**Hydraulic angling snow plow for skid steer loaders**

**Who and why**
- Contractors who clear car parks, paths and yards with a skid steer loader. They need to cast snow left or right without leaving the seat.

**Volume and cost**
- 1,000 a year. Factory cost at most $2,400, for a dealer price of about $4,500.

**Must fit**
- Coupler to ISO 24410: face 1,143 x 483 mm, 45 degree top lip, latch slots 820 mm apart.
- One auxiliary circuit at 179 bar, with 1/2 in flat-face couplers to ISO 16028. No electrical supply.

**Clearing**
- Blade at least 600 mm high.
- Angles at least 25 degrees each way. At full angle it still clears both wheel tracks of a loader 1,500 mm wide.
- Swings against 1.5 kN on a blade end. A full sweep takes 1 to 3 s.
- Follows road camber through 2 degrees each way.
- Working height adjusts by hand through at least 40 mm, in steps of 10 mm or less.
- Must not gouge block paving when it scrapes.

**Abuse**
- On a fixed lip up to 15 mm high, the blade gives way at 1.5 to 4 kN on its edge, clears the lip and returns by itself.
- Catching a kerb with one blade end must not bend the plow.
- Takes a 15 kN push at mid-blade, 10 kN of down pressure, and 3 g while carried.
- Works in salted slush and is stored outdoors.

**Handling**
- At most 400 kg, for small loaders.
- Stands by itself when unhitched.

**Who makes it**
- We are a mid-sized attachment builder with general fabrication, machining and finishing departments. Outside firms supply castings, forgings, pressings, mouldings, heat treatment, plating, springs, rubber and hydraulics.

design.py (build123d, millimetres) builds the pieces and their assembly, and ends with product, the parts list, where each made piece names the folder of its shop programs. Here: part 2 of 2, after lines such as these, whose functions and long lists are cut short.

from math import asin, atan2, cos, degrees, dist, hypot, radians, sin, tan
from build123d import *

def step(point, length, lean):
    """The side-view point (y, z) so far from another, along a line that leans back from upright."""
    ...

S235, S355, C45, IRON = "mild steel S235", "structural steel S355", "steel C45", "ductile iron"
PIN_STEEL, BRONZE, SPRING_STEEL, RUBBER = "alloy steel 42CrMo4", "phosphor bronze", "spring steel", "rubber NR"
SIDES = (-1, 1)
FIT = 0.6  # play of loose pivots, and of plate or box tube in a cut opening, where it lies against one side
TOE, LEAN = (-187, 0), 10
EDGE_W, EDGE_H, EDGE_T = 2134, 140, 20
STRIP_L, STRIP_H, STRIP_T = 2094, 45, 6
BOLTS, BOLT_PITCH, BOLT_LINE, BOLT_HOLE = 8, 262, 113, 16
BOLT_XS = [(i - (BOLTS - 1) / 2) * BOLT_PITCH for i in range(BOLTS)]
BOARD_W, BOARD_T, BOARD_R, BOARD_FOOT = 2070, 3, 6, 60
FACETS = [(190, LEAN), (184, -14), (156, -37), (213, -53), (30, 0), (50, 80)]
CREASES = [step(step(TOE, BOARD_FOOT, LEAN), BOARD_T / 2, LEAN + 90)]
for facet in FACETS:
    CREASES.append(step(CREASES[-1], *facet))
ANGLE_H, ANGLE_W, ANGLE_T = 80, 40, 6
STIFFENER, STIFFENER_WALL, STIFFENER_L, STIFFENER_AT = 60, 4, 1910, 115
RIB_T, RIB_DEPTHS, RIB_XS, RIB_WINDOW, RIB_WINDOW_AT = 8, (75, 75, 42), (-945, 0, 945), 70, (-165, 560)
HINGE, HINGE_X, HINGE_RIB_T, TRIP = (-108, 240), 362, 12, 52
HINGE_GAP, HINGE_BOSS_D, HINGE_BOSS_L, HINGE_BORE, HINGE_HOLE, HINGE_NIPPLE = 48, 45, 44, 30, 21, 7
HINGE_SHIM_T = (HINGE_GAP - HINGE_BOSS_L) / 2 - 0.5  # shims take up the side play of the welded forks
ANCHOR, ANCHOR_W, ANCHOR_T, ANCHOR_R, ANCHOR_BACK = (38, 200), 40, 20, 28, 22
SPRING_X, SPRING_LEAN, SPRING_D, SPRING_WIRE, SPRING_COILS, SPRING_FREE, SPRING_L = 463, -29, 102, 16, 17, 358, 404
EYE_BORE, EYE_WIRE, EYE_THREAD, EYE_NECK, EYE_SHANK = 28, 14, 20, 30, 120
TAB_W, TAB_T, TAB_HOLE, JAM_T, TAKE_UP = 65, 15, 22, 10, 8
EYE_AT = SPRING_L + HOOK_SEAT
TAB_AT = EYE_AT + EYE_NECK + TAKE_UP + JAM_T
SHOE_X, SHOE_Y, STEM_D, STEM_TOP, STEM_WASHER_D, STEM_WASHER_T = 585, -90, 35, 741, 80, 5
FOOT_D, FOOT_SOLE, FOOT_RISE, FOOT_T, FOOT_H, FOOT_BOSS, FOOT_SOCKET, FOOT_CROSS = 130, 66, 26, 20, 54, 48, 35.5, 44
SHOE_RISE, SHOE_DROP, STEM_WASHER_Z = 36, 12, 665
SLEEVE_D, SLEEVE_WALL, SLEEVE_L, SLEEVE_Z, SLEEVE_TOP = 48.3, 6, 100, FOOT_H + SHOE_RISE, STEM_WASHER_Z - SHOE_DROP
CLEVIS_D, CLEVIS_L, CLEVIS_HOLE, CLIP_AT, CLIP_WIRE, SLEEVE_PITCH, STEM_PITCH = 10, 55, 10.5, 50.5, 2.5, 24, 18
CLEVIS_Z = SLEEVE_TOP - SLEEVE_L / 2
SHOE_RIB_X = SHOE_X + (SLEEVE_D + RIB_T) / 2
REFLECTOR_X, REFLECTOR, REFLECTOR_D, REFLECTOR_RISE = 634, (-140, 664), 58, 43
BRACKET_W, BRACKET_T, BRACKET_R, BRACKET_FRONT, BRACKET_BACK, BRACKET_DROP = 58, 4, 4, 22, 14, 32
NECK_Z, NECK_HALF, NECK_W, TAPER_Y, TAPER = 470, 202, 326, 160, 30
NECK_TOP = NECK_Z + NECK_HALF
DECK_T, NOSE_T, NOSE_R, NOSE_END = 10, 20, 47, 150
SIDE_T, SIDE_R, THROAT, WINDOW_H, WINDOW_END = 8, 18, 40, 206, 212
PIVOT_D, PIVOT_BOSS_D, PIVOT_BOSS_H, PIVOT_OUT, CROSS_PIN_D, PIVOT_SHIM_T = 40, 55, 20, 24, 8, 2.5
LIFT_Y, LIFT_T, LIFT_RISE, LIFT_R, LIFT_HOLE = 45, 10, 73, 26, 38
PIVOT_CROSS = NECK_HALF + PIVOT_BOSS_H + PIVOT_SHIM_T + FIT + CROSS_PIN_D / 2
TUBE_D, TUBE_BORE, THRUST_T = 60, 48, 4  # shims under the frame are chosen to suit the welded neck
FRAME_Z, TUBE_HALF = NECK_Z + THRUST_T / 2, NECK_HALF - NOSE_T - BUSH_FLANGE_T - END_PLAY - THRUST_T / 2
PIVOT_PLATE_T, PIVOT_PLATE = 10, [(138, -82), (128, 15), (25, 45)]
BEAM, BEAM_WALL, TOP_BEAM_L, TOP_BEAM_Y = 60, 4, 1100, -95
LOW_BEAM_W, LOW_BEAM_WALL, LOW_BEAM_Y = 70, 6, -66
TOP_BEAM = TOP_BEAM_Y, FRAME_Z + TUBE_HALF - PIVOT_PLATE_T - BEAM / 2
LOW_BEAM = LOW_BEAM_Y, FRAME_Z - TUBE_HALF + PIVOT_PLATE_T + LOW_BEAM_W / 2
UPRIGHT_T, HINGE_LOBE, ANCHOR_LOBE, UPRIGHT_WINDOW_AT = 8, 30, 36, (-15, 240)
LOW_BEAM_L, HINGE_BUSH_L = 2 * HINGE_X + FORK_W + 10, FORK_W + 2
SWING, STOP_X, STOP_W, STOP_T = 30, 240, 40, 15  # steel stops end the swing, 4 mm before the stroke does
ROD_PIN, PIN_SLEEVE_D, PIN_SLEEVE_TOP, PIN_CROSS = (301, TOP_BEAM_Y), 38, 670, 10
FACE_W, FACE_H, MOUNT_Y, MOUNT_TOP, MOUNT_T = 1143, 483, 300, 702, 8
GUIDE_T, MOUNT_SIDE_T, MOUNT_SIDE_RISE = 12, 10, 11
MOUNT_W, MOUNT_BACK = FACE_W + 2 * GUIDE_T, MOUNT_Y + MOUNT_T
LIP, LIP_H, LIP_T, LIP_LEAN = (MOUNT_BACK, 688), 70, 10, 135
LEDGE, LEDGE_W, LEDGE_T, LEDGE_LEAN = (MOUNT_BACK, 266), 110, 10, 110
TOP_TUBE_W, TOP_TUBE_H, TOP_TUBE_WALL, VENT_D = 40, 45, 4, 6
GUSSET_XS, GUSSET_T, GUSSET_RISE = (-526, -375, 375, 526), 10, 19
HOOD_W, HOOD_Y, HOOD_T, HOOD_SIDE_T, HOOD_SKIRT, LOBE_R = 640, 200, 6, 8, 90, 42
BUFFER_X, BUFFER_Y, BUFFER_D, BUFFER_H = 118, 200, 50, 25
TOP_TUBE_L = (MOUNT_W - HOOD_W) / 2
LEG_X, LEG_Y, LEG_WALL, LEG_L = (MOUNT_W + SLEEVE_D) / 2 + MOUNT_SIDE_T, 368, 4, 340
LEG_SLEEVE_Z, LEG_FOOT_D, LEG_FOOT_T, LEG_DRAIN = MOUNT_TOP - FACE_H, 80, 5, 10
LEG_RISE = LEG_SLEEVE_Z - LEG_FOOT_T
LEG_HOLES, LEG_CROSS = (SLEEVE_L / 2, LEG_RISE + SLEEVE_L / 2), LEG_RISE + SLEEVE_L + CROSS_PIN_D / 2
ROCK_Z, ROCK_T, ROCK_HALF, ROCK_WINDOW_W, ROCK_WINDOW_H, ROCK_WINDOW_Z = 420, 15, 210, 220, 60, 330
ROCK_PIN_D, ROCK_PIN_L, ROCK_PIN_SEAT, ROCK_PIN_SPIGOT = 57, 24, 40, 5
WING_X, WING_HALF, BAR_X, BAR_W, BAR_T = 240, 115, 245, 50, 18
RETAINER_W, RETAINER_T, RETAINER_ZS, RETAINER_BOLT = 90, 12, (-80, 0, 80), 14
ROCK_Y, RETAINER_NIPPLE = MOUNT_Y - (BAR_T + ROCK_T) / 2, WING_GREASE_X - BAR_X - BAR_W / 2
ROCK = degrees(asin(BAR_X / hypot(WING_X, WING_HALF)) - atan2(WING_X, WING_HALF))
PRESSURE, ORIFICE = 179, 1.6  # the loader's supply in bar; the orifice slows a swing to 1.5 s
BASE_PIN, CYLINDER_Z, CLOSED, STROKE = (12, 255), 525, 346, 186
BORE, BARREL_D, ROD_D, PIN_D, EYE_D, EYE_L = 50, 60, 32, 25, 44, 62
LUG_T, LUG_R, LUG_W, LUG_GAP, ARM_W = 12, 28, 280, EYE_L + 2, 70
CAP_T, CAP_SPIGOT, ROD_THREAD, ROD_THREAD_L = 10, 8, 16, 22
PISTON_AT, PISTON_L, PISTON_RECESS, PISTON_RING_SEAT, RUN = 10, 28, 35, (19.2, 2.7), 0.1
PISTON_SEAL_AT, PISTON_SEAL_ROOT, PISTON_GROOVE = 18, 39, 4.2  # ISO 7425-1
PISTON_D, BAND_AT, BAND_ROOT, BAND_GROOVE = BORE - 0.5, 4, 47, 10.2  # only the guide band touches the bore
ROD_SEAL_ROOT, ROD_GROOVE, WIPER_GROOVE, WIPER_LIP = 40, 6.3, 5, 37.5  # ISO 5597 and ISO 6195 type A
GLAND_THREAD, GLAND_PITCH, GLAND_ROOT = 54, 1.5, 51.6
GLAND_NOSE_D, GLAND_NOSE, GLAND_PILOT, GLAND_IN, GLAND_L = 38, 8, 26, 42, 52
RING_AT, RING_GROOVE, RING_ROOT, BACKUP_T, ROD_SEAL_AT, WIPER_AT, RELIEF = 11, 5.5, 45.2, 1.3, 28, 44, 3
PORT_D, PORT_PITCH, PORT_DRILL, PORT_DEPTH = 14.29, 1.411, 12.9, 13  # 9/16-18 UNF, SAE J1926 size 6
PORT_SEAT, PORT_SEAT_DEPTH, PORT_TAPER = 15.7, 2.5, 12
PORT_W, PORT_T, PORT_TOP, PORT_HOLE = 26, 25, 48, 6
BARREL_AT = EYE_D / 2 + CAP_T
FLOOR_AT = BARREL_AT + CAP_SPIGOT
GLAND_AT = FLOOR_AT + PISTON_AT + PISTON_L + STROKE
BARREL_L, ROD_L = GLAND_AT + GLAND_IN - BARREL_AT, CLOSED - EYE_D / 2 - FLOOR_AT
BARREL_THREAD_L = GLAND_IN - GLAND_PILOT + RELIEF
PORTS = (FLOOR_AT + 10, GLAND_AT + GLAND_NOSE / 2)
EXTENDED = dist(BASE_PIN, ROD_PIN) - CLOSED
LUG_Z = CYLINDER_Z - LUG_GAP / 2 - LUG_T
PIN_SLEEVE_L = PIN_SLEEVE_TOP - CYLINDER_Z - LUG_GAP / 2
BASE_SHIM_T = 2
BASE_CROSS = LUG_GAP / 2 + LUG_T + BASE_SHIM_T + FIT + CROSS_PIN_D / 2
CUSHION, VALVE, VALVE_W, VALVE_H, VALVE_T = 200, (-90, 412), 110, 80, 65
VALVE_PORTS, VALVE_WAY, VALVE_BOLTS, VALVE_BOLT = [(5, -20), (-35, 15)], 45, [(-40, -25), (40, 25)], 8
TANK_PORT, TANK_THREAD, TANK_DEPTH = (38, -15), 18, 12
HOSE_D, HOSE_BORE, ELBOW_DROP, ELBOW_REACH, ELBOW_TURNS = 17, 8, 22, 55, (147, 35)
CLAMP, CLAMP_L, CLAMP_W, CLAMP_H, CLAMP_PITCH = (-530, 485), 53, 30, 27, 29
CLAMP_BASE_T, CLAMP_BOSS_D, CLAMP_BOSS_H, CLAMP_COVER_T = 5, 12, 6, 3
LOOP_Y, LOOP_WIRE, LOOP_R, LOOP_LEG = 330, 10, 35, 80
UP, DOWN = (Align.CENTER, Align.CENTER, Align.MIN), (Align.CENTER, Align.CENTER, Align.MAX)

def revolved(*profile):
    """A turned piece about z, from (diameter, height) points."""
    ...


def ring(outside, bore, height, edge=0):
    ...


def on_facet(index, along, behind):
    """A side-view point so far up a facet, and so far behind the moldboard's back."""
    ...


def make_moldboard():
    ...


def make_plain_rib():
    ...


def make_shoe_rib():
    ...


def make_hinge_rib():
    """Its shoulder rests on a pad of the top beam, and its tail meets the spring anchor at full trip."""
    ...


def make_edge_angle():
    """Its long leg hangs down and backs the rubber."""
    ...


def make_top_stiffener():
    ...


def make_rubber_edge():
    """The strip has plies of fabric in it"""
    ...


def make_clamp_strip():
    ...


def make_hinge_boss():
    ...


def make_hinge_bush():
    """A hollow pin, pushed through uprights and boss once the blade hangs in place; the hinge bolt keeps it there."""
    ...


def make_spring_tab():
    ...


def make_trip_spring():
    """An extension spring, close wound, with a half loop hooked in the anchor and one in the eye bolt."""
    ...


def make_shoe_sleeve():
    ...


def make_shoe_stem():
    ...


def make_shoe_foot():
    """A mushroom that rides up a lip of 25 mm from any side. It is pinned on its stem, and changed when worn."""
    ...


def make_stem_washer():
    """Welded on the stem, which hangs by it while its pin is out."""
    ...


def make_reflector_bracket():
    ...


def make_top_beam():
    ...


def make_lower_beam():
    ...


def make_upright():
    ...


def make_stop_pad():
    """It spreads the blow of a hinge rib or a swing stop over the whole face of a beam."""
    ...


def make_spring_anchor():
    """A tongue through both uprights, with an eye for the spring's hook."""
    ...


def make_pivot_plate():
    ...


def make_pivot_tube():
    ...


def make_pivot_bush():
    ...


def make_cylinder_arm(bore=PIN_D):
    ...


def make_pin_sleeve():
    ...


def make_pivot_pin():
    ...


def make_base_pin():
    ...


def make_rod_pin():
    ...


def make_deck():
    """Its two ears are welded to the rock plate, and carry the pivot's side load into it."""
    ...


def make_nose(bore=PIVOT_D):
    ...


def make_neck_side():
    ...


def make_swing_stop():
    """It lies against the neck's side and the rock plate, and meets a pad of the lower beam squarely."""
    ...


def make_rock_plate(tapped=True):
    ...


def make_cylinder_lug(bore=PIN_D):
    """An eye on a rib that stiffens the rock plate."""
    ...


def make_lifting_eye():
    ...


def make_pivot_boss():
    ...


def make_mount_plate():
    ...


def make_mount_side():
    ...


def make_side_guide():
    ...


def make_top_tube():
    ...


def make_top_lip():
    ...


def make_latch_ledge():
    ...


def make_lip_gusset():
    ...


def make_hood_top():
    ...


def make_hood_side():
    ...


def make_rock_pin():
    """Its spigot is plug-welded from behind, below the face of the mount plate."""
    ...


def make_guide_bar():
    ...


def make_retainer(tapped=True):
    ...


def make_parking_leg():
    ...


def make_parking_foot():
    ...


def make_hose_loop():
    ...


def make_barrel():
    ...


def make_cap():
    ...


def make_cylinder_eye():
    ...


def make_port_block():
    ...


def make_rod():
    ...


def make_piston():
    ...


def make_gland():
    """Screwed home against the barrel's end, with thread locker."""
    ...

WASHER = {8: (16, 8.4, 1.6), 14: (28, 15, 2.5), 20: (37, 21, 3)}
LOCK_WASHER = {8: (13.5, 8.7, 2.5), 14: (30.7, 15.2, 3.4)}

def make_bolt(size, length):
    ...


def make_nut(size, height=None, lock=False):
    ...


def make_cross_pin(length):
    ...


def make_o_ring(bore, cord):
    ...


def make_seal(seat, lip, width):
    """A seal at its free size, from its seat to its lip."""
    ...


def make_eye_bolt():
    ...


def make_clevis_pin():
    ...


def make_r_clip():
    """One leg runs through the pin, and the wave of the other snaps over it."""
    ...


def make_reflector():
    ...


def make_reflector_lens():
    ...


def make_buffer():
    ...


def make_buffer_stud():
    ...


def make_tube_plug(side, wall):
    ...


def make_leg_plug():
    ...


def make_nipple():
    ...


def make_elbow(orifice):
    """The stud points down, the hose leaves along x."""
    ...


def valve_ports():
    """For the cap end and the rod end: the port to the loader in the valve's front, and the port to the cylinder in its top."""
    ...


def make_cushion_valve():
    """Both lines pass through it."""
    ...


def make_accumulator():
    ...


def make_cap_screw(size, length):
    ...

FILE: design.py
def clamp_plate(thickness, hole):
    with BuildPart() as plate:
        Box(CLAMP_W, CLAMP_L, thickness, align=UP)
        Hole(hole / 2)
    return plate.part


def make_clamp_base():
    with BuildPart() as base:
        add(clamp_plate(CLAMP_BASE_T, 8))
        add(ring(CLAMP_BOSS_D, 8, CLAMP_BASE_T + CLAMP_BOSS_H))
    return base.part


def make_hose_clamp():
    with BuildPart() as clamp:
        add(clamp_plate(CLAMP_H, 9))
        Cylinder((CLAMP_BOSS_D + FIT) / 2, CLAMP_BOSS_H + 1, align=UP, mode=Mode.SUBTRACT)
        with Locations([(0, s * CLAMP_PITCH / 2, CLAMP_H / 2) for s in SIDES]):
            Cylinder(HOSE_D / 2, CLAMP_W, rotation=(0, 90, 0), mode=Mode.SUBTRACT)
    return clamp.part


def make_coupler(nose):
    return revolved((9, 0), (22, 0), (22, 40), (38, 40), (38, 85), (nose, 85), (nose, 110), (0, 110), (0, 60), (9, 60))


if __name__ == "__main__":
    def outward(side, x, point):
        """z points to the left or right, from x on that side and the side-view point."""
        return Pos(side * x, *point) * Rot(0, side * 90, 0)

    def leaning(point, lean, x=0):
        """y runs up the lean, z is its upper or forward normal."""
        return Pos(x, *point) * Rot(90 - lean, 0, 0)

    def z(height):
        return Pos(0, 0, height)

    FLIP = Rot(0, 180, 0)
    edge, mount = leaning(TOE, LEAN), Pos(0, MOUNT_Y, MOUNT_TOP)
    stiffener = leaning(on_facet(3, STIFFENER_AT + STIFFENER / 2, STIFFENER / 2), FACETS[3][1])
    stiffener_ends = [stiffener * outward(s, STIFFENER_L / 2, (0, 0)) for s in SIDES]
    halves = [z(NECK_Z), z(NECK_Z) * FLIP]  # upper, lower
    frame_halves = [z(FRAME_Z), z(FRAME_Z) * FLIP]
    bolts = [edge * Pos(x, BOLT_LINE) for x in BOLT_XS]
    hinges = [outward(s, HINGE_X, HINGE) for s in SIDES]
    springs = [Pos(s * SPRING_X, *ANCHOR) * Rot(-SPRING_LEAN, 0, 0) * Rot(0, 0, 90 - 90 * s) for s in SIDES]
    shoes = [Pos(s * SHOE_X, SHOE_Y) * Rot(0, 0, 90) for s in SIDES]
    legs = [Pos(s * LEG_X, LEG_Y) * Rot(0, 0, 90) for s in SIDES]
    clevises = [at * Pos(SLEEVE_D / 2, 0, height) * Rot(0, 90, 0) * Rot(0, 0, turn) for places, height, turn
                in ((shoes, CLEVIS_Z, 0), (legs, LEG_SLEEVE_Z + SLEEVE_L / 2, 180)) for at in places]
    bosses = [at * Rot(0, 0, -45 * s) * z(-HINGE_BOSS_L / 2) for s, at in zip(SIDES, hinges)]
    rock_pin = Pos(0, MOUNT_Y, ROCK_Z) * Rot(90, 0, 0)
    reflectors = [Pos(s * REFLECTOR_X, *REFLECTOR) for s in SIDES]
    bars = [Pos(s * (BAR_X + BAR_W / 2), MOUNT_Y, ROCK_Z) * Rot(90, 0, 90 - 90 * s) for s in SIDES]
    retainer_bolts = [bar * Pos(0, y, BAR_T + RETAINER_T) for bar in bars for y in RETAINER_ZS]
    buffers = [Pos(s * BUFFER_X, BUFFER_Y, MOUNT_TOP - HOOD_T) for s in SIDES]
    base_ends = [Pos(*BASE_PIN, CYLINDER_Z) * Rot(0, 0, 90) * turn for turn in (Rot(), FLIP)]
    aim = (Vector(ROD_PIN) - Vector(BASE_PIN)).normalized()
    barrel = Plane((*BASE_PIN, CYLINDER_Z), x_dir=(0, 0, 1), z_dir=aim).location
    rod, gland = barrel * z(FLOOR_AT + EXTENDED), barrel * z(GLAND_AT)
    eyes = [barrel * z(at) * Rot(0, 90, 0) for at in (0, CLOSED + EXTENDED)]
    elbows = [barrel * Pos(PORT_TOP, 0, at) * Rot(0, 90, 0) * Rot(0, 0, turn) for at, turn in zip(PORTS, ELBOW_TURNS)]
    valve = Pos(VALVE[0], ROCK_Y, VALVE[1]) * Rot(90, 0, 0)
    inlets, outlets = [[valve * at for at in row] for row in zip(*valve_ports())]
    valve_bolts = [valve * Pos(*at, VALVE_T) for at in VALVE_BOLTS]
    loop = Pos(-MOUNT_W / 2 - MOUNT_SIDE_T, LOOP_Y, CLAMP[1]) * Rot(90, 0, 90)
    clamp = Pos(CLAMP[0], MOUNT_Y - CLAMP_BASE_T, CLAMP[1]) * Rot(90, 0, 0)
    couplers = [Pos(-150, y, 19) * Rot(0, -90, 0) for y in (600, 520)]

    assembly = Compound(children=[
        mount * make_mount_plate(),  # Mount plate
        *[mount * Pos(s * (MOUNT_W + MOUNT_SIDE_T) / 2) * make_mount_side() for s in SIDES],  # Mount side
        *[Pos(s * (FACE_W + GUIDE_T) / 2, MOUNT_BACK, MOUNT_TOP - FACE_H / 2) * make_side_guide() for s in SIDES],  # Side guide

        *[mount * Pos(s * (HOOD_W + TOP_TUBE_L) / 2, -TOP_TUBE_W / 2, -TOP_TUBE_H / 2) * make_top_tube() for s in SIDES],  # Top tube
        leaning(LIP, LIP_LEAN) * make_top_lip(),  # Top lip
        leaning(LEDGE, LEDGE_LEAN) * make_latch_ledge(),  # Latch ledge
        *[mount * Pos(x) * make_lip_gusset() for x in GUSSET_XS],  # Lip gusset
        mount * make_hood_top(),  # Hood top
        *[mount * Pos(s * (HOOD_W - HOOD_SIDE_T) / 2) * make_hood_side() for s in SIDES],  # Hood side
        rock_pin * make_rock_pin(),  # Rock pin
        *[at * make_guide_bar() for at in bars],  # Guide bar
        *[at * z(BAR_T) * make_retainer() for at in bars],  # Retainer
        *[at * ring(*LOCK_WASHER[RETAINER_BOLT]) for at in retainer_bolts],  # Retainer washer
        *[at * z(LOCK_WASHER[RETAINER_BOLT][2]) * make_bolt(RETAINER_BOLT, 30) for at in retainer_bolts],  # Retainer bolt
        *[at * make_buffer() for at in buffers],  # Buffer
        *[at * make_buffer_stud() for at in buffers],  # Buffer stud
        *[at * z(HOOD_T) * ring(*WASHER[8]) for at in buffers],  # Buffer washer
        *[at * z(HOOD_T + WASHER[8][2]) * make_nut(8, lock=True) for at in buffers],  # Buffer nut
        clamp * z(-CLAMP_BASE_T) * make_clamp_base(),  # Clamp base
        clamp * make_hose_clamp(),  # Hose clamp
        clamp * z(CLAMP_H) * clamp_plate(CLAMP_COVER_T, 9),  # Clamp cover
        clamp * z(CLAMP_H + CLAMP_COVER_T) * ring(*LOCK_WASHER[8]),  # Clamp washer
        clamp * z(CLAMP_H + CLAMP_COVER_T + LOCK_WASHER[8][2]) * make_bolt(8, 35),  # Clamp bolt
        loop * make_hose_loop(),  # Hose loop
        couplers[0] * make_coupler(24),  # Male coupler
        couplers[1] * make_coupler(36),  # Female coupler
        *[at * z(LEG_SLEEVE_Z) * make_shoe_sleeve() for at in legs],  # Parking sleeve
        *[at * make_parking_foot() for at in legs],  # Parking foot
        *[at * z(LEG_FOOT_T) * make_parking_leg() for at in legs],  # Parking leg
        *[at * z(LEG_FOOT_T + LEG_CROSS) * make_cross_pin(50) for at in legs],  # Leg cross pin
        *[at * z(LEG_FOOT_T + LEG_L) * make_leg_plug() for at in legs],  # Leg plug

        Pos(0, ROCK_Y, ROCK_Z) * make_rock_plate(),  # Rock plate
        *[at * Pos((NECK_W - SIDE_T) / 2, TAPER_Y) * make_neck_side() for at in halves],  # Neck side
        *[at * z(NECK_HALF) * make_deck() for at in halves],  # Deck
        *[at * z(NECK_HALF) * make_nose() for at in halves],  # Nose
        *[at * z(NECK_HALF) * make_pivot_boss() for at in halves],  # Pivot boss
        *[z(LOW_BEAM[1]) * turn * make_swing_stop() for turn in (Rot(), FLIP)],  # Swing stop
        Pos(0, LIFT_Y, NECK_TOP) * make_lifting_eye(),  # Lifting eye
        *[Pos(*BASE_PIN, height) * make_cylinder_lug() for height in (LUG_Z, LUG_Z + LUG_T + LUG_GAP)],  # Cylinder lug
        z(NECK_Z) * make_pivot_pin(),  # Pivot pin
        *[at * z(NECK_HALF + PIVOT_BOSS_H) * ring(50, PIVOT_D, PIVOT_SHIM_T) for at in halves],  # Pivot shim
        z(NECK_Z - NECK_HALF + NOSE_T) * ring(50, PIVOT_D, THRUST_T),  # Thrust shim
        *[at * z(PIVOT_CROSS) * make_cross_pin(50) for at in halves],  # Pivot cross pin
        base_ends[0] * make_base_pin(),  # Base pin
        *[at * z(LUG_GAP / 2 + LUG_T) * ring(35, PIN_D, BASE_SHIM_T) for at in base_ends],  # Base shim
        *[at * z(BASE_CROSS) * make_cross_pin(40) for at in base_ends],  # Base cross pin
        valve * make_cushion_valve(),  # Cushion valve
        *[at * ring(*LOCK_WASHER[VALVE_BOLT]) for at in valve_bolts],  # Valve washer
        *[at * z(LOCK_WASHER[VALVE_BOLT][2]) * make_cap_screw(VALVE_BOLT, 80) for at in valve_bolts],  # Valve screw
        valve * Pos(*TANK_PORT, VALVE_T) * make_accumulator(),  # Accumulator

        Pos(0, *TOP_BEAM) * make_top_beam(),  # Top beam
        Pos(0, *LOW_BEAM) * make_lower_beam(),  # Lower beam
        *[outward(s, TOP_BEAM_L / 2, TOP_BEAM) * make_tube_plug(BEAM, BEAM_WALL) for s in SIDES],  # Tube plug
        *[outward(s, LOW_BEAM_L / 2, LOW_BEAM) * make_tube_plug(LOW_BEAM_W, LOW_BEAM_WALL) for s in SIDES],  # Beam plug
        *[Pos(s * HINGE_X + t * (HINGE_GAP + UPRIGHT_T) / 2, *HINGE) * make_upright() for s in SIDES for t in SIDES],  # Upright
        *[leaning(TOP_BEAM, 0, s * HINGE_X) * z(BEAM / 2) * make_stop_pad() for s in SIDES],  # Stop pad
        *[leaning(LOW_BEAM, 180, s * STOP_X) * z(LOW_BEAM_W / 2) * make_stop_pad() for s in SIDES],  # Stop pad
        *[at * make_spring_anchor() for at in springs],  # Spring anchor
        *[at * z(TUBE_HALF - PIVOT_PLATE_T) * make_pivot_plate() for at in frame_halves],  # Pivot plate
        z(FRAME_Z) * make_pivot_tube(),  # Pivot tube
        *[at * z(TUBE_HALF) * make_pivot_bush() for at in frame_halves],  # Pivot bush
        z(LUG_Z) * make_cylinder_arm(),  # Cylinder arm
        Pos(*ROD_PIN, PIN_SLEEVE_TOP - PIN_SLEEVE_L) * make_pin_sleeve(),  # Pin sleeve
        Pos(*ROD_PIN, PIN_SLEEVE_TOP) * make_rod_pin(),  # Rod pin
        Pos(*ROD_PIN, PIN_SLEEVE_TOP - PIN_CROSS) * make_cross_pin(40),  # Rod cross pin
        *[at * z(-HINGE_BUSH_L / 2) * make_hinge_bush() for at in hinges],  # Hinge bush
        *[at * z(HINGE_GAP / 2 - HINGE_SHIM_T) * ring(42, HINGE_BORE, HINGE_SHIM_T) for at in hinges],  # Hinge shim
        *[at * turn * z(HINGE_BUSH_L / 2) * ring(*WASHER[20]) for at in hinges for turn in (FLIP, Rot())],  # Hinge washer
        *[at * z(HINGE_BUSH_L / 2 + WASHER[20][2]) * make_bolt(20, 100) for at in hinges],  # Hinge bolt
        *[at * FLIP * z(HINGE_BUSH_L / 2 + WASHER[20][2]) * make_nut(20, lock=True) for at in hinges],  # Hinge nut
        *[at * Rot(0, 0, 90) * make_trip_spring() for at in springs],  # Trip spring

        Pos(0, *HINGE) * make_moldboard(),  # Moldboard
        Pos(0, *on_facet(0, ANGLE_H, 0)) * Rot(-LEAN, 0, 0) * FLIP * make_edge_angle(),  # Edge angle
        stiffener * make_top_stiffener(),  # Top stiffener
        *[at * make_tube_plug(STIFFENER, STIFFENER_WALL) for at in stiffener_ends],  # Tube plug
        *[Pos(s * HINGE_X, *HINGE) * make_hinge_rib() for s in SIDES],  # Hinge rib
        *[Pos(s * SHOE_RIB_X, *HINGE) * make_shoe_rib() for s in SIDES],  # Shoe rib
        *[Pos(x, *HINGE) * make_plain_rib() for x in RIB_XS],  # Plain rib
        *[at * make_hinge_boss() for at in bosses],  # Hinge boss
        *[at * z(TAB_AT) * make_spring_tab() for at in springs],  # Spring tab
        *[at * z(EYE_AT) * make_eye_bolt() for at in springs],  # Eye bolt
        *[at * z(TAB_AT - JAM_T) * make_nut(EYE_THREAD, JAM_T) for at in springs],  # Jam nut
        *[at * z(TAB_AT + TAB_T) * make_nut(EYE_THREAD) for at in springs],  # Spring nut
        edge * make_rubber_edge(),  # Rubber edge
        edge * Pos(0, BOLT_LINE, EDGE_T + STRIP_T / 2) * make_clamp_strip(),  # Clamp strip
        *[at * z(EDGE_T + STRIP_T) * ring(*WASHER[14]) for at in bolts],  # Edge washer
        *[at * z(EDGE_T + STRIP_T + WASHER[14][2]) * make_bolt(14, 60) for at in bolts],  # Edge bolt
        *[at * FLIP * z(BOARD_T + ANGLE_T) * make_nut(14, lock=True) for at in bolts],  # Edge nut
        *[at * z(height) * make_shoe_sleeve() for at in shoes for height in (SLEEVE_Z, SLEEVE_TOP - SLEEVE_L)],  # Shoe sleeve
        *[at * make_shoe_foot() for at in shoes],  # Shoe foot
        *[at * z(FOOT_T) * make_shoe_stem() for at in shoes],  # Shoe stem
        *[at * z(FOOT_CROSS) * make_cross_pin(50) for at in shoes],  # Foot cross pin
        *[at * z(STEM_WASHER_Z) * make_stem_washer() for at in shoes],  # Stem washer
        *[at * make_clevis_pin() for at in clevises],  # Clevis pin
        *[at * z(-CLIP_AT) * make_r_clip() for at in clevises],  # R-clip
        *[at * make_reflector_bracket() for at in reflectors],  # Reflector bracket
        *[at * make_reflector() for at in reflectors],  # Reflector
        *[at * z(REFLECTOR_RISE) * Rot(90, 0, 0) * make_reflector_lens() for at in reflectors],  # Reflector lens
        *[at * FLIP * z(BRACKET_T) * make_nut(6, lock=True) for at in reflectors],  # Reflector nut

        barrel * z(BARREL_AT) * make_barrel(),  # Barrel
        barrel * z(EYE_D / 2) * make_cap(),  # Cap
        *[at * z(-EYE_L / 2) * make_cylinder_eye() for at in eyes],  # Cylinder eye
        *[barrel * z(at) * Rot(0, 90, 90) * make_port_block() for at in PORTS],  # Port block
        inlets[0] * make_elbow(ORIFICE),  # Restrictor elbow
        *[at * make_elbow(HOSE_BORE) for at in [*elbows, *outlets, inlets[1]]],  # Elbow
        *[at * z(-PORT_SEAT_DEPTH / 2) * make_o_ring(12, 2) for at in [*elbows, *outlets, *inlets]],  # Port ring
        gland * make_gland(),  # Gland
        gland * z(RING_AT + (RING_GROOVE - BACKUP_T) / 2) * make_o_ring(45, 3),  # Gland ring
        gland * z(RING_AT + RING_GROOVE - BACKUP_T) * ring(BORE - RUN, RING_ROOT, BACKUP_T),  # Back-up ring
        gland * z(ROD_SEAL_AT + ROD_GROOVE / 2) * make_seal(ROD_SEAL_ROOT, ROD_D - 1.2, 5.7),  # Rod seal
        gland * z(WIPER_AT + WIPER_GROOVE / 2) * make_seal(ROD_SEAL_ROOT, ROD_D - 1.2, 4.8),  # Wiper
        rod * make_rod(),  # Rod
        rod * z(PISTON_AT) * make_piston(),  # Piston
        rod * z(PISTON_AT + PISTON_SEAL_AT + PISTON_GROOVE / 2) * make_seal(PISTON_SEAL_ROOT, BORE + 1.6, 4),  # Piston seal
        rod * z(PISTON_AT + BAND_AT + RUN) * ring(BORE - RUN, BAND_ROOT, BAND_GROOVE - 2 * RUN),  # Guide band
        rod * z(PISTON_AT + PISTON_L - PISTON_RING_SEAT[1] / 2) * make_o_ring(16, 2),  # Piston ring
        rod * z(ROD_THREAD_L) * FLIP * make_nut(16, lock=True),  # Piston nut
        *[at * Rot(-90, 0, 0) * z(EYE_D / 2) * make_nipple() for at in eyes],  # Grease nipple
        Pos(-TUBE_D / 2, 0, FRAME_Z) * Rot(0, -90, 0) * make_nipple(),  # Grease nipple
        *[at * z(HINGE_NIPPLE) * Rot(-90, 0, 0) * z(HINGE_BOSS_D / 2) * make_nipple() for at in bosses],  # Grease nipple
        rock_pin * z(ROCK_PIN_L) * make_nipple(),  # Grease nipple

        *[at * Pos(RETAINER_NIPPLE, 0, BAR_T + RETAINER_T) * make_nipple() for at in bars],  # Grease nipple
    ])

    PAINT, ZINC = "#383c46 paint", "zinc steel"
    FRONT, BACK, ABOVE, BELOW, LEFT, RIGHT = (0, -1, 0), (0, 1, 0), (0, 0, 1), (0, 0, -1), (-1, 0, 0), (1, 0, 0)
    OUT, IN, ENDS = {1: LEFT, 2: RIGHT}, {1: RIGHT, 2: LEFT}, {1: ABOVE, 2: BELOW}  # by the number of the copy
    CLIP_OUT, PIN_OUT = 25, CLEVIS_L + 5
    pull, face = Vector(0, *step((0, 0), 1, SPRING_LEAN)), Vector(0, *step((0, 0), 1, LEAN - 90))
    across, inside = aim.rotate(Axis.Z, 90), Pos(ELBOW_REACH / 2, 0, ELBOW_DROP)

    def each(name, count=2, first=1):
        return [f"{name}-{i}" for i in range(first, first + count)]

    def put(copies, way, travel=150):
        return {"put": [copies] if isinstance(copies, str) else copies, "from": way, "travel": travel}

    def from_behind(name, ways, travel):
        """Up behind the blade, then sideways into the hinge."""
        return [{"put": [f"{name}-{i}"], "path": [Vector(way) * travel, (0, 150, -150)]} for i, way in ways.items()]

    def thread(d, pitch, start, end, male=True):
        return {"threads": [{"male": male, "d": d, "pitch": pitch, "from": (0, 0, start), "to": (0, 0, end)}]}

    # MIG weldments: each row is a copy, the side that it comes from, and what it is welded to
    skin = "Moldboard-1", "Edge angle-1", "Top stiffener-1"
    weldments = {
        "mount": [
            ("Mount plate-1", FRONT), ("Rock pin-1", FRONT, "Mount plate-1"),
            *[(copy, FRONT, "Mount plate-1") for copy in each("Guide bar") + each("Hood side") + ["Clamp base-1"]],
            ("Hood top-1", FRONT, "Mount plate-1", *each("Hood side")),
            *[(f"Top tube-{i}", FRONT, "Mount plate-1", f"Hood side-{i}") for i in OUT],
            *[(copy, BACK, "Mount plate-1") for copy in ["Top lip-1", "Latch ledge-1"] + each("Side guide")],
            *[(f"Mount side-{i}", OUT[i], "Mount plate-1", f"Top tube-{i}", "Top lip-1", "Latch ledge-1") for i in OUT],
            *[(f"Lip gusset-{i}", ABOVE, "Top lip-1", f"Top tube-{(i + 1) // 2}") for i in range(1, 5)],
            *[(f"Parking sleeve-{i}", OUT[i], f"Mount side-{i}") for i in OUT], ("Hose loop-1", LEFT, "Mount side-1")],
        **{f"leg {i}": [(f"Parking foot-{i}", BELOW), (f"Parking leg-{i}", ABOVE, f"Parking foot-{i}")] for i in OUT},
        "neck": [
            ("Rock plate-1", FRONT), *[(copy, FRONT, "Rock plate-1") for copy in each("Cylinder lug") + each("Neck side")],
            *[(f"Deck-{i}", ENDS[i], "Rock plate-1", *each("Neck side")) for i in ENDS],
            *[(f"Swing stop-{i}", IN[i], f"Neck side-{i}", "Rock plate-1") for i in IN],
            *[(f"Nose-{i}", ENDS[i], f"Deck-{i}") for i in ENDS],
            *[(f"Pivot boss-{i}", ENDS[i], f"Nose-{i}") for i in ENDS], ("Lifting eye-1", ABOVE, "Nose-1")],
        "swing frame": [
            ("Lower beam-1", FRONT), ("Upright-2", LEFT, "Lower beam-1"), ("Upright-3", RIGHT, "Lower beam-1"),
            *[(copy, BACK, "Lower beam-1") for copy in each("Stop pad", 2, 3)],
            ("Upright-1", LEFT, "Lower beam-1"), ("Upright-4", RIGHT, "Lower beam-1"),
            *[(f"Spring anchor-{i}", OUT[i], *each("Upright", 2, 2 * i - 1)) for i in OUT],
            ("Pivot plate-2", BELOW, "Lower beam-1"), ("Pivot tube-1", ABOVE, "Pivot plate-2"),
            ("Cylinder arm-1", ABOVE, "Pivot tube-1", "Upright-3"), ("Top beam-1", ABOVE, *each("Upright", 4)),
            *[(copy, FRONT, "Top beam-1") for copy in each("Stop pad")],
            ("Pin sleeve-1", ABOVE, "Top beam-1"), ("Pivot plate-1", ABOVE, "Top beam-1", "Pivot tube-1")],
        "blade": [
            ("Moldboard-1", FRONT), ("Edge angle-1", BACK, "Moldboard-1"), ("Top stiffener-1", BACK, "Moldboard-1"),
            *[(copy, -face, *skin) for copy in each("Hinge rib")], *[(f"Hinge boss-{i}", IN[i], f"Hinge rib-{i}") for i in IN],
            *[(copy, -face, *skin) for copy in each("Shoe rib") + each("Plain rib", 3)],
            *[(f"Spring tab-{i}", ABOVE, f"Hinge rib-{i}", f"Shoe rib-{i}") for i in IN],
            *[(f"Shoe sleeve-{i}", BACK, f"Shoe rib-{(i + 1) // 2}") for i in range(1, 5)],
            *[(f"Reflector bracket-{i}", ABOVE, f"Shoe rib-{i}") for i in OUT]],
        **{f"shoe {i}": [(f"Shoe stem-{i}", BELOW), (f"Stem washer-{i}", ABOVE, f"Shoe stem-{i}")] for i in OUT},
        "barrel": [("Barrel-1", aim), ("Cap-1", -aim, "Barrel-1"), ("Cylinder eye-1", -aim, "Cap-1"),
                   *[(copy, ABOVE, "Barrel-1") for copy in each("Port block")]],
        "rod": [("Rod-1", aim), ("Cylinder eye-2", aim, "Rod-1")]}

    def welded(name):
        return [row[0] for row in weldments[name]]

    def built(name, *steps):
        """A weldment, and what is fitted to it on the bench."""
        return {"group": name, "steps": [put(copy, way, 500) for copy, way, *_ in weldments[name]] + list(steps)}

    plugs = {"Top beam-1": each("Tube plug"), "Top stiffener-1": each("Tube plug", 2, 3), "Lower beam-1": each("Beam plug"),
             **{f"Parking leg-{i}": [f"Leg plug-{i}"] for i in OUT}}
    made = {
        (S355, PAINT): ["Mount plate", "Mount side", "Side guide", "Top tube", "Top lip", "Latch ledge", "Lip gusset",
                        "Hood top", "Hood side", "Rock pin", "Guide bar", "Retainer", "Rock plate", "Neck side", "Deck",
                        "Nose", "Pivot boss", "Lifting eye", "Cylinder lug", "Top beam", "Lower beam", "Upright",
                        "Stop pad", "Spring anchor", "Pivot plate", "Pivot tube", "Cylinder arm", "Pin sleeve", "Moldboard",
                        "Hinge rib", "Shoe rib", "Plain rib", "Hinge boss", "Spring tab", "Shoe sleeve", "Barrel", "Cap",
                        "Cylinder eye", "Port block", "Edge angle", "Top stiffener", "Swing stop", "Parking sleeve"],
        (S235, PAINT): ["Clamp strip", "Reflector bracket", "Hose loop"],
        (S355, ZINC): ["Shoe stem", "Stem washer", "Parking leg", "Parking foot"],
        (PIN_STEEL, ZINC): ["Pivot pin", "Base pin", "Rod pin"], (C45, ZINC): ["Hinge bush"],
        (C45, "chrome"): ["Rod"], (IRON, IRON): ["Piston"], (IRON, PAINT): ["Gland", "Shoe foot"],
        (BRONZE, BRONZE): ["Pivot bush"], (SPRING_STEEL, "black paint"): ["Trip spring"],
        (RUBBER, "black rubber"): ["Rubber edge"]}
    standard = {
        "Retainer bolt": "ISO4017 M14x30", "Buffer washer": "ISO7089 M8",
        "Buffer nut": "ISO7040 M8", "Clamp bolt": "ISO4017 M8x35", "Valve screw": "ISO4762 M8x80",
        "Hinge bolt": "ISO4017 M20x100", "Hinge washer": "ISO7089 M20", "Hinge nut": "ISO7040 M20",
        "Jam nut": "ISO4035 M20", "Spring nut": "ISO4032 M20",
        "Edge bolt": "ISO4017 M14x60", "Edge washer": "ISO7089 M14", "Edge nut": "ISO7040 M14",
        "Reflector nut": "ISO7040 M6", "Piston nut": "ISO7040 M16",
        "Gland ring": "ORING 45x3", "Piston ring": "ORING 16x2", "Port ring": "ORING 12x2"}
    steel, seal = {"material": "steel", "finish": ZINC}, {"material": "TPU", "finish": "#2456a8 plastic"}
    buffer, reflector = "rubber buffer 50 x 25, M8 stud", "red reflector 58 on a foot, M6 stud"
    stud, plug = thread(PORT_D, PORT_PITCH, -PORT_SEAT_DEPTH, -10), {"material": "LDPE", "finish": "black plastic"}
    sockets = [(at, PORT_D, PORT_PITCH, PORT_SEAT_DEPTH, PORT_DEPTH) for pair in valve_ports() for at in pair]
    sockets.append((Pos(*TANK_PORT, VALVE_T), TANK_THREAD, 1.5, 0, TANK_DEPTH + 3))
    bought = {
        "Buffer": {"bought": buffer, "material": "rubber NR", "finish": "black rubber"},
        "Buffer stud": {"bought": buffer, **steel, **thread(8, 1.25, 0, 18)},
        "Reflector": {"bought": reflector, "material": "ASA", "finish": "black plastic", **thread(6, 1, 0, -16)},
        "Reflector lens": {"bought": reflector, "material": "acrylic", "finish": "#f5382f plastic"},
        "Clevis pin": {"bought": "clevis pin ISO 2341 B 10 x 55", **steel},
        "R-clip": {"bought": "R-clip DIN 11024, wire 2.5", "material": "spring steel", "finish": ZINC, "flexible": True},
        "Retainer washer": {"bought": "wedge-lock washer pair DIN 25201 M14, wide", **steel},
        "Clamp washer": {"bought": "wedge-lock washer pair DIN 25201 M8", **steel},
        "Valve washer": {"bought": "wedge-lock washer pair DIN 25201 M8", **steel},
        "Pivot shim": {"bought": "pack of shims DIN 988 40 x 50, 2.5 thick or to suit", **steel},
        "Thrust shim": {"bought": "pack of shims DIN 988 40 x 50, 4 thick or to suit", **steel},
        "Hinge shim": {"bought": "pack of shims DIN 988 30 x 42, 1.5 thick or to suit", **steel},
        "Base shim": {"bought": "support washer DIN 988 25 x 35 x 2", **steel},
        **{f"{name} cross pin": {"bought": "spring pin ISO 8752 8 x 50", **steel} for name in ("Pivot", "Leg", "Foot")},
        **{f"{name} cross pin": {"bought": "spring pin ISO 8752 8 x 40", **steel} for name in ("Base", "Rod")},
        "Eye bolt": {"bought": "forged eye bolt M20 x 120, eye 28, class 8.8", **steel,
                     **thread(EYE_THREAD, 2.5, EYE_NECK, EYE_SHANK)},
        "Grease nipple": {"bought": "grease nipple DIN 71412 M6", **steel, **thread(6, 1, 0, -5)},
        "Elbow": {"bought": "elbow 9/16-18 with size 6 hose end, 275 bar", **steel, **stud},
        "Restrictor elbow": {"bought": "elbow 9/16-18 with 1.6 orifice and size 6 hose end, 275 bar", **steel, **stud},
        "Cushion valve": {"bought": "dual crossover relief valve with refill checks, set to 200 bar, 40 l/min, ports 9/16-18",
                          "material": "aluminium 6061-T6", "finish": "aluminium",
                          "threads": [{"male": False, "d": d, "pitch": pitch, "from": (at * z(-start)).position,
                                       "to": (at * z(-end)).position} for at, d, pitch, start, end in sockets]},
        "Accumulator": {"bought": "diaphragm accumulator 0.32 l, 250 bar, charged to 10 bar, sealed stud M18 x 1.5",
                        "material": "steel", "finish": "black paint", "grams": 1400, **thread(TANK_THREAD, 1.5, 0, -TANK_DEPTH)},
        "Male coupler": {"bought": "flat-face coupler ISO 16028 1/2 in, male, 250 bar", **steel},
        "Female coupler": {"bought": "flat-face coupler ISO 16028 1/2 in, female, 250 bar", **steel},
        "Clamp base": {"bought": "weld plate DIN 3015-3, group 2", "material": S235, "finish": PAINT,
                       **thread(8, 1.25, 0, CLAMP_BASE_T + CLAMP_BOSS_H, male=False)},
        "Clamp cover": {"bought": "cover plate DIN 3015-3, group 2", **steel},
        "Hose clamp": {"bought": "twin hose clamp DIN 3015-3, 17 mm", "material": "PP", "finish": "black plastic"},
        "Tube plug": {"bought": "ribbed plug for square tube 60 x 60", **plug},
        "Beam plug": {"bought": "ribbed plug for square tube 70 x 70", **plug},
        "Leg plug": {"bought": "ribbed plug for round tube 35", **plug},
        "Guide band": {"bought": "bronze-filled PTFE guide tape 10 x 1.5", "material": "PTFE", "finish": "brown plastic",
                       "flexible": True},
        "Back-up ring": {"bought": "split back-up ring for O-ring 45 x 3", "material": "PTFE", "finish": "white plastic",
                         "flexible": True},
        "Piston seal": {"bought": "polyurethane piston seal 50 x 39 x 4.2, 400 bar", **seal},
        "Rod seal": {"bought": "polyurethane rod seal 32 x 40 x 6.3, 400 bar", **seal},
        "Wiper": {"bought": "polyurethane rod wiper 32 x 40 x 5", **seal}}
    pieces = {name: {"folder": name.lower().replace(" ", "_"), "material": material, "finish": finish}
              for (material, finish), names in made.items() for name in names}
    pieces["Parking sleeve"]["folder"] = "shoe_sleeve"
    pieces["Barrel"].update(thread(GLAND_THREAD, GLAND_PITCH, BARREL_L - BARREL_THREAD_L + RELIEF, BARREL_L, male=False))
    pieces["Gland"].update(thread(GLAND_THREAD, GLAND_PITCH, GLAND_PILOT, GLAND_IN - RELIEF))

    def pin_to_pin(swing):
        return (Vector(ROD_PIN).rotate(Axis.Z, swing) - Vector(BASE_PIN)).length

    def pinned(n, body, on, stem, travel):
        """A shoe or leg slides in its sleeve once clip and pin are drawn, while the loader holds the plow up."""
        clevis, clip, pin = clevises[n - 1], f"clip {n}", f"pin {n}"
        slides = [(clip, -CLIP_AT, Plane(clevis).x_dir, {"range": [0, CLIP_OUT], "comes_out": True}),
                  (pin, 0, BACK, {"range": [0, PIN_OUT], "comes_out": True, "after": {clip: CLIP_OUT}}),
                  (body, -SLEEVE_D / 2, ABOVE, {"range": travel, "after": {clip: CLIP_OUT, pin: PIN_OUT},
                                                "holds_by": [f"Clevis pin-{n}", stem]})]
        return [{"name": name, "type": "slide", "on": on, "moves": name, "at": (clevis * z(at)).position, "axis": axis, **more}
                for name, at, axis, more in slides]

    def mouth(body, elbow, way=1):
        return [body, (elbow * Pos(ELBOW_REACH, 0, ELBOW_DROP)).position, Plane(elbow).x_dir * way]

    def hose(*through):
        """A 3/8 in compact two-wire hose, 330 bar, that bends to a radius of 65."""
        return {"d": HOSE_D, "finish": "black rubber", "through": through}

    def loader_hose(inlet, offset, coupler):
        """Round the hood, through clamp and loop, and 1.5 m more to reach the loader's arm."""
        eye = (clamp * Pos(0, offset, CLAMP_H / 2)).position
        way = [((-HOOD_W / 2, 222, eye.Z - 15), (-1, 0.4, 0.3)), (eye, LEFT),
               ((loop * Pos(offset, LOOP_LEG)).position, (-0.4, 1, 0)), ((-690 - offset, 560, 250), (0, 0.5, -1)),
               ((-560 - offset, 790 + offset, 10), (1, 0.6, 0)), ((60 + offset, 730, 10), FRONT), (coupler.position, LEFT)]
        return hose(mouth("neck", inlet), *[["mount", *point] for point in way])

    product = {
        "name": "Skid steer snow plow, 84 in, hydraulic angle",
        "yearly": 1000,
        "pieces": {**pieces, **{name: {"bought": size} for name, size in standard.items()}, **bought},
        "bodies": {
            "mount": welded("mount"),
            **{f"leg {i}": [*welded(f"leg {i}"), f"Leg cross pin-{i}", f"Leg plug-{i}"] for i in OUT},
            **{f"shoe {i}": [*welded(f"shoe {i}"), f"Shoe foot-{i}", f"Foot cross pin-{i}"] for i in OUT},
            **{f"pin {n}": [f"Clevis pin-{n}"] for n in range(1, 5)}, **{f"clip {n}": [f"R-clip-{n}"] for n in range(1, 5)},
            "neck": [*welded("neck"), "Pivot pin-1", "Base pin-1", *each("Pivot shim"), "Thrust shim-1", *each("Pivot cross pin"),
                     *each("Base shim"), *each("Base cross pin"), "Cushion valve-1", *each("Valve washer"), *each("Valve screw"),
                     "Accumulator-1", "Restrictor elbow-1", *each("Elbow", 3, 3), *each("Port ring", 4, 3)],
            "swing frame": [*welded("swing frame"), "Rod pin-1", "Rod cross pin-1", "Grease nipple-3", *each("Pivot bush"),
                            *each("Hinge bush"), *each("Hinge shim"), *each("Hinge washer", 4), *each("Hinge bolt"),
                            *each("Hinge nut"), *each("Trip spring"), *each("Tube plug"), *each("Beam plug")],
            "blade": [*welded("blade"), "Rubber edge-1", "Clamp strip-1",
                      *[c for name in ("Edge bolt", "Edge washer", "Edge nut") for c in each(name, BOLTS)],
                      *[c for name in ("Eye bolt", "Jam nut", "Spring nut", "Reflector", "Reflector lens", "Reflector nut")
                        for c in each(name)],
                      *plugs["Top stiffener-1"], *each("Grease nipple", 2, 4)],
            "barrel": [*welded("barrel"), "Gland-1", "Gland ring-1", "Back-up ring-1", "Rod seal-1", "Wiper-1", *each("Elbow"),
                       *each("Port ring"), "Grease nipple-1"],
            "rod": [*welded("rod"), "Piston-1", "Piston seal-1", "Guide band-1", "Piston ring-1", "Piston nut-1",
                    "Grease nipple-2"]},
        "joins": [
            *[[copy, other, "weld"] for rows in weldments.values() for copy, _, *others in rows for other in others],
            *[[copy, "Pivot tube-1", "press"] for copy in each("Pivot bush")],
            *[[copy, "Pivot pin-1", "press"] for copy in each("Pivot cross pin")],
            *[[copy, "Base pin-1", "press"] for copy in each("Base cross pin")],
            ["Rod cross pin-1", "Rod pin-1", "press"],
            *[[f"Leg cross pin-{i}", f"Parking leg-{i}", "press"] for i in OUT],
            *[[f"Foot cross pin-{i}", f"Shoe stem-{i}", "press"] for i in OUT],
            *[[copy, tube, "press"] for tube, copies in plugs.items() for copy in copies]],
        # The road moves rock and trip, and buffers and springs return them.
        # Trapped oil holds the stroke up to the cushion pressure.
        "joints": [
            {"name": "rock", "type": "hinge", "on": "mount", "moves": "neck", "at": (0, MOUNT_Y, ROCK_Z), "axis": BACK,
             "range": [-ROCK, ROCK], "holds_by": "load"},
            {"name": "swing", "type": "hinge", "on": "neck", "moves": "swing frame", "at": (0, 0, NECK_Z), "axis": ABOVE,
             "range": [-SWING, SWING]},
            {"name": "trip", "type": "hinge", "on": "swing frame", "moves": "blade", "at": (0, *HINGE), "axis": RIGHT,
             "range": [0, TRIP], "holds_by": "load"},
            {"name": "base", "type": "hinge", "on": "neck", "moves": "barrel", "at": (*BASE_PIN, CYLINDER_Z), "axis": ABOVE},
            {"name": "stroke", "type": "slide", "on": "barrel", "moves": "rod", "at": (*BASE_PIN, CYLINDER_Z), "axis": aim,
             "range": [pin_to_pin(SWING) - pin_to_pin(0), pin_to_pin(-SWING) - pin_to_pin(0)], "holds_by": "load"},
            *[joint for i in OUT for joint in pinned(i, f"shoe {i}", "blade", f"Shoe stem-{i}", [-SHOE_DROP, SHOE_RISE])],
            *[joint for i in OUT for joint in pinned(i + 2, f"leg {i}", "mount", f"Parking leg-{i}", [0, LEG_RISE])]],
        "loops": [{"between": ["rod", "swing frame"], "at": (*ROD_PIN, CYLINDER_Z), "axis": ABOVE}],
        "stops": [
            {"joint": "rock", "at": -ROCK, "between": ["Rock plate-1", "Guide bar-1"]},
            {"joint": "rock", "at": ROCK, "between": ["Rock plate-1", "Guide bar-2"]},
            {"joint": "swing", "at": -SWING, "between": ["Stop pad-3", "Swing stop-2"]},
            {"joint": "swing", "at": SWING, "between": ["Stop pad-4", "Swing stop-1"]},
            {"joint": "trip", "at": 0, "between": ["Hinge rib-1", "Stop pad-1"]},
            {"joint": "trip", "at": TRIP, "between": ["Hinge rib-1", "Spring anchor-1"]},
            *[{"joint": f"shoe {i}", "at": -SHOE_DROP, "between": [f"Stem washer-{i}", f"Shoe sleeve-{2 * i}"]} for i in OUT],
            *[{"joint": f"shoe {i}", "at": SHOE_RISE, "between": [f"Shoe foot-{i}", f"Shoe sleeve-{2 * i - 1}"]} for i in OUT],
            *[{"joint": f"leg {i}", "at": at, "between": [f"{name}-{i}", f"Parking sleeve-{i}"]}
              for i in OUT for at, name in ((0, "Leg cross pin"), (LEG_RISE, "Parking foot"))]],
        "bends": [*[[copy, "Deck-1"] for copy in each("Buffer")], *[[f"R-clip-{n}", f"Clevis pin-{n}"] for n in range(1, 5)]],
        "springs": [{"copy": f"Trip spring-{i}", "from": ["swing frame", at.position],
                     "to": ["blade", (at * z(SPRING_L)).position]} for i, at in zip(OUT, springs)],
        # Between their fittings the cylinder's hoses are 335 (cap end) and 415 (rod end) long
        "cables": [*[hose(mouth("barrel", elbow), ["neck", *slack], mouth("neck", outlet, -1)) for elbow, outlet, slack
                     in zip(elbows, outlets, [((-19, 55, 527), (-1, 0.2, -0.8)), ((-65, 32, 559), (-1, 0.1, -0.7))])],
                   *[loader_hose(inlet, s * CLAMP_PITCH / 2, coupler) for inlet, s, coupler in zip(inlets, SIDES, couplers)]],
        # Weldments are drilled in line and coated before anything is fitted. Seals are folded or stretched into
        # their grooves, and the springs are hooked on with the eye bolts run out, then drawn up by 46 mm;
        "order": [
            built("barrel", put("Grease nipple-1", -across)),
            {"group": "gland", "steps": [put("Gland-1", aim), put("Back-up ring-1", -aim), put("Gland ring-1", -aim),
                                         put("Rod seal-1", -aim), put("Wiper-1", aim)]},
            built("rod", put("Grease nipple-2", -across), put("@gland", -aim, 300), put("Piston ring-1", -aim),
                  put("Piston-1", -aim), put("Piston nut-1", -aim), put("Piston seal-1", -aim),
                  {"put": ["Guide band-1"], "in_place": "wound"}),
            {"group": "cylinder", "steps": [put("@barrel", aim), put("@rod", aim, 300),
                                            put(each("Port ring"), ABOVE), put(each("Elbow"), ABOVE)]},
            {"group": "valve", "steps": [put("Cushion valve-1", FRONT), put(each("Port ring", 2, 3), ABOVE),
                                         put(each("Elbow", 2, 3), ABOVE)]},
            built("neck", put("@valve", FRONT, 400), put(each("Valve washer"), FRONT, 300), put(each("Valve screw"), FRONT, 400),
                  put(each("Port ring", 2, 5), FRONT, 300), put(["Restrictor elbow-1", "Elbow-5"], FRONT, 300),
                  put("Accumulator-1", FRONT, 300), put("@cylinder", aim, 400), put("Base pin-1", ABOVE, 250),
                  *[put(f"Base shim-{i}", ENDS[i], 250) for i in ENDS], put(each("Base cross pin"), FRONT, 350)),
            built("swing frame", *[put(f"Pivot bush-{i}", ENDS[i]) for i in ENDS], put("Grease nipple-3", LEFT),
                  *[put([f"Tube plug-{i}", f"Beam plug-{i}"], OUT[i]) for i in OUT]),
            *[built(f"{name} {i}") for name in ("shoe", "leg") for i in OUT],
            *[{"group": f"eye bolt {i}", "steps": [put(f"Eye bolt-{i}", pull), put(f"Jam nut-{i}", pull)]} for i in OUT],
            built("blade", *[put(f"Tube plug-{i + 2}", OUT[i]) for i in OUT], *[put(f"@eye bolt {i}", -pull, 400) for i in OUT],
                  put(each("Spring nut"), pull), put(each("Grease nipple", 2, 4), (0, 1, -1)),
                  put("Rubber edge-1", face), put("Clamp strip-1", face),
                  put(each("Edge washer", BOLTS), face), put(each("Edge bolt", BOLTS), face), put(each("Edge nut", BOLTS), -face),
                  *[put(f"@shoe {i}", ABOVE, STEM_TOP) for i in OUT], put(each("Shoe foot"), BELOW), put(each("Foot cross pin"), BACK),
                  put(each("Clevis pin"), BACK),
                  *[{"put": [f"R-clip-{i}"], "path": [(0, 0, -50), Vector(IN[i]) * 30, (0, 300, 0)]} for i in IN],
                  *[put([f"Reflector-{i}", f"Reflector lens-{i}"], ABOVE) for i in OUT], put(each("Reflector nut"), BELOW, 30)),
            built("mount", *[put([f"Buffer-{i}", f"Buffer stud-{i}"], BELOW) for i in OUT], put(each("Buffer washer"), ABOVE),
                  put(each("Buffer nut"), ABOVE), put("Grease nipple-6", FRONT),
                  *[put(f"{name}-1", FRONT) for name in ("Hose clamp", "Clamp cover", "Clamp washer", "Clamp bolt")],
                  *[put(f"@leg {i}", BELOW, 400) for i in OUT], put(each("Leg cross pin"), BACK), put(each("Leg plug"), ABOVE, 50),
                  put(each("Clevis pin", 2, 3), BACK), put(each("R-clip", 2, 3), ABOVE, 50)),
            put("@mount", BACK), put("@neck", FRONT), put(each("Retainer"), BELOW, 350),
            put(each("Retainer washer", 6), FRONT, 80), put(each("Retainer bolt", 6), FRONT, 80),
            put(each("Grease nipple", 2, 7), FRONT, 40), put("@swing frame", FRONT, 250), put("Thrust shim-1", FRONT),
            put("Pivot pin-1", ABOVE, 550), *[put(f"Pivot shim-{i}", ENDS[i]) for i in ENDS],
            put(each("Pivot cross pin"), LEFT), put("Rod pin-1", ABOVE, 250), put("Rod cross pin-1", LEFT, 80),
            put("@blade", FRONT, 250), put(each("Hinge shim"), (0, 1, -1), 200), *from_behind("Hinge bush", OUT, 80),
            put(each("Hinge washer", 4), (0, 1, -1), 200), *from_behind("Hinge bolt", OUT, 120), *from_behind("Hinge nut", IN, 40),
            put(each("Trip spring"), BACK), put(["Male coupler-1", "Female coupler-1"], ABOVE)],

        "show": [*[{"move": dict.fromkeys(joints, to), "seconds": 0.25} for *joints, to in (
                     ("clip 3", "clip 4", CLIP_OUT), ("pin 3", "pin 4", PIN_OUT), ("leg 1", "leg 2", LEG_RISE),
                     ("pin 3", "pin 4", 0), ("clip 3", "clip 4", 0))],
                 {"move": {"swing": SWING}, "seconds": 0.9}, {"move": {"swing": -SWING}, "seconds": 1.5},
                 {"move": {"swing": 0}, "seconds": 0.9}, {"move": {"trip": TRIP}, "seconds": 0.7},
                 {"move": {"trip": 0}, "seconds": 0.7},
                 {"move": {"rock": 2.5}, "seconds": 0.3}, {"move": {"rock": 0}, "seconds": 0.3}],
        "spec": {
            "size": [EDGE_W, None, None], "grams": 300000,
            # The cylinder turns the blade with 7.8 to 3.8 kN m as it pushes, and 2.2 to 4.6 kN m as it pulls.
            "work": [{"drive": "stroke", "by": "fluid", "out": "swing", "travel": 2 * SWING, "rated": 35000}],
            # The cushion pressure over a full accumulator; the loader's push; a blow on a blade end as the valve opens
            "loads": [{"in": "Barrel-1", "bar": CUSHION + 25},
                      {"on": "Moldboard-1", "newtons": 15000, "way": BACK, "at": (0, *CREASES[1])},
                      {"on": "Plain rib-3", "newtons": 8000, "way": BACK, "at": (RIB_XS[-1], *CREASES[1])}],
            "flows": [{"of": "hydraulic oil", "bar": PRESSURE, "bore": bore, "in": start.position, "out": end.position}
                      for bore, start, end in [
                          *zip((ORIFICE, HOSE_BORE), *[[at * inside for at in row] for row in (inlets, outlets)]),
                          *[(PORT_HOLE, elbow * inside, barrel * Pos((BORE + ROD_D) / 4, 0, at))
                            for elbow, at in zip(elbows, (FLOOR_AT + 20, GLAND_AT - 20))]]]},
        # The loader carries it. Unhitched, it stands upright on its shoes and parking legs.
        "stands": False, "mounted": ["Mount plate-1", "Top lip-1", "Latch ledge-1"], "part_of": "skid steer loader",
    }
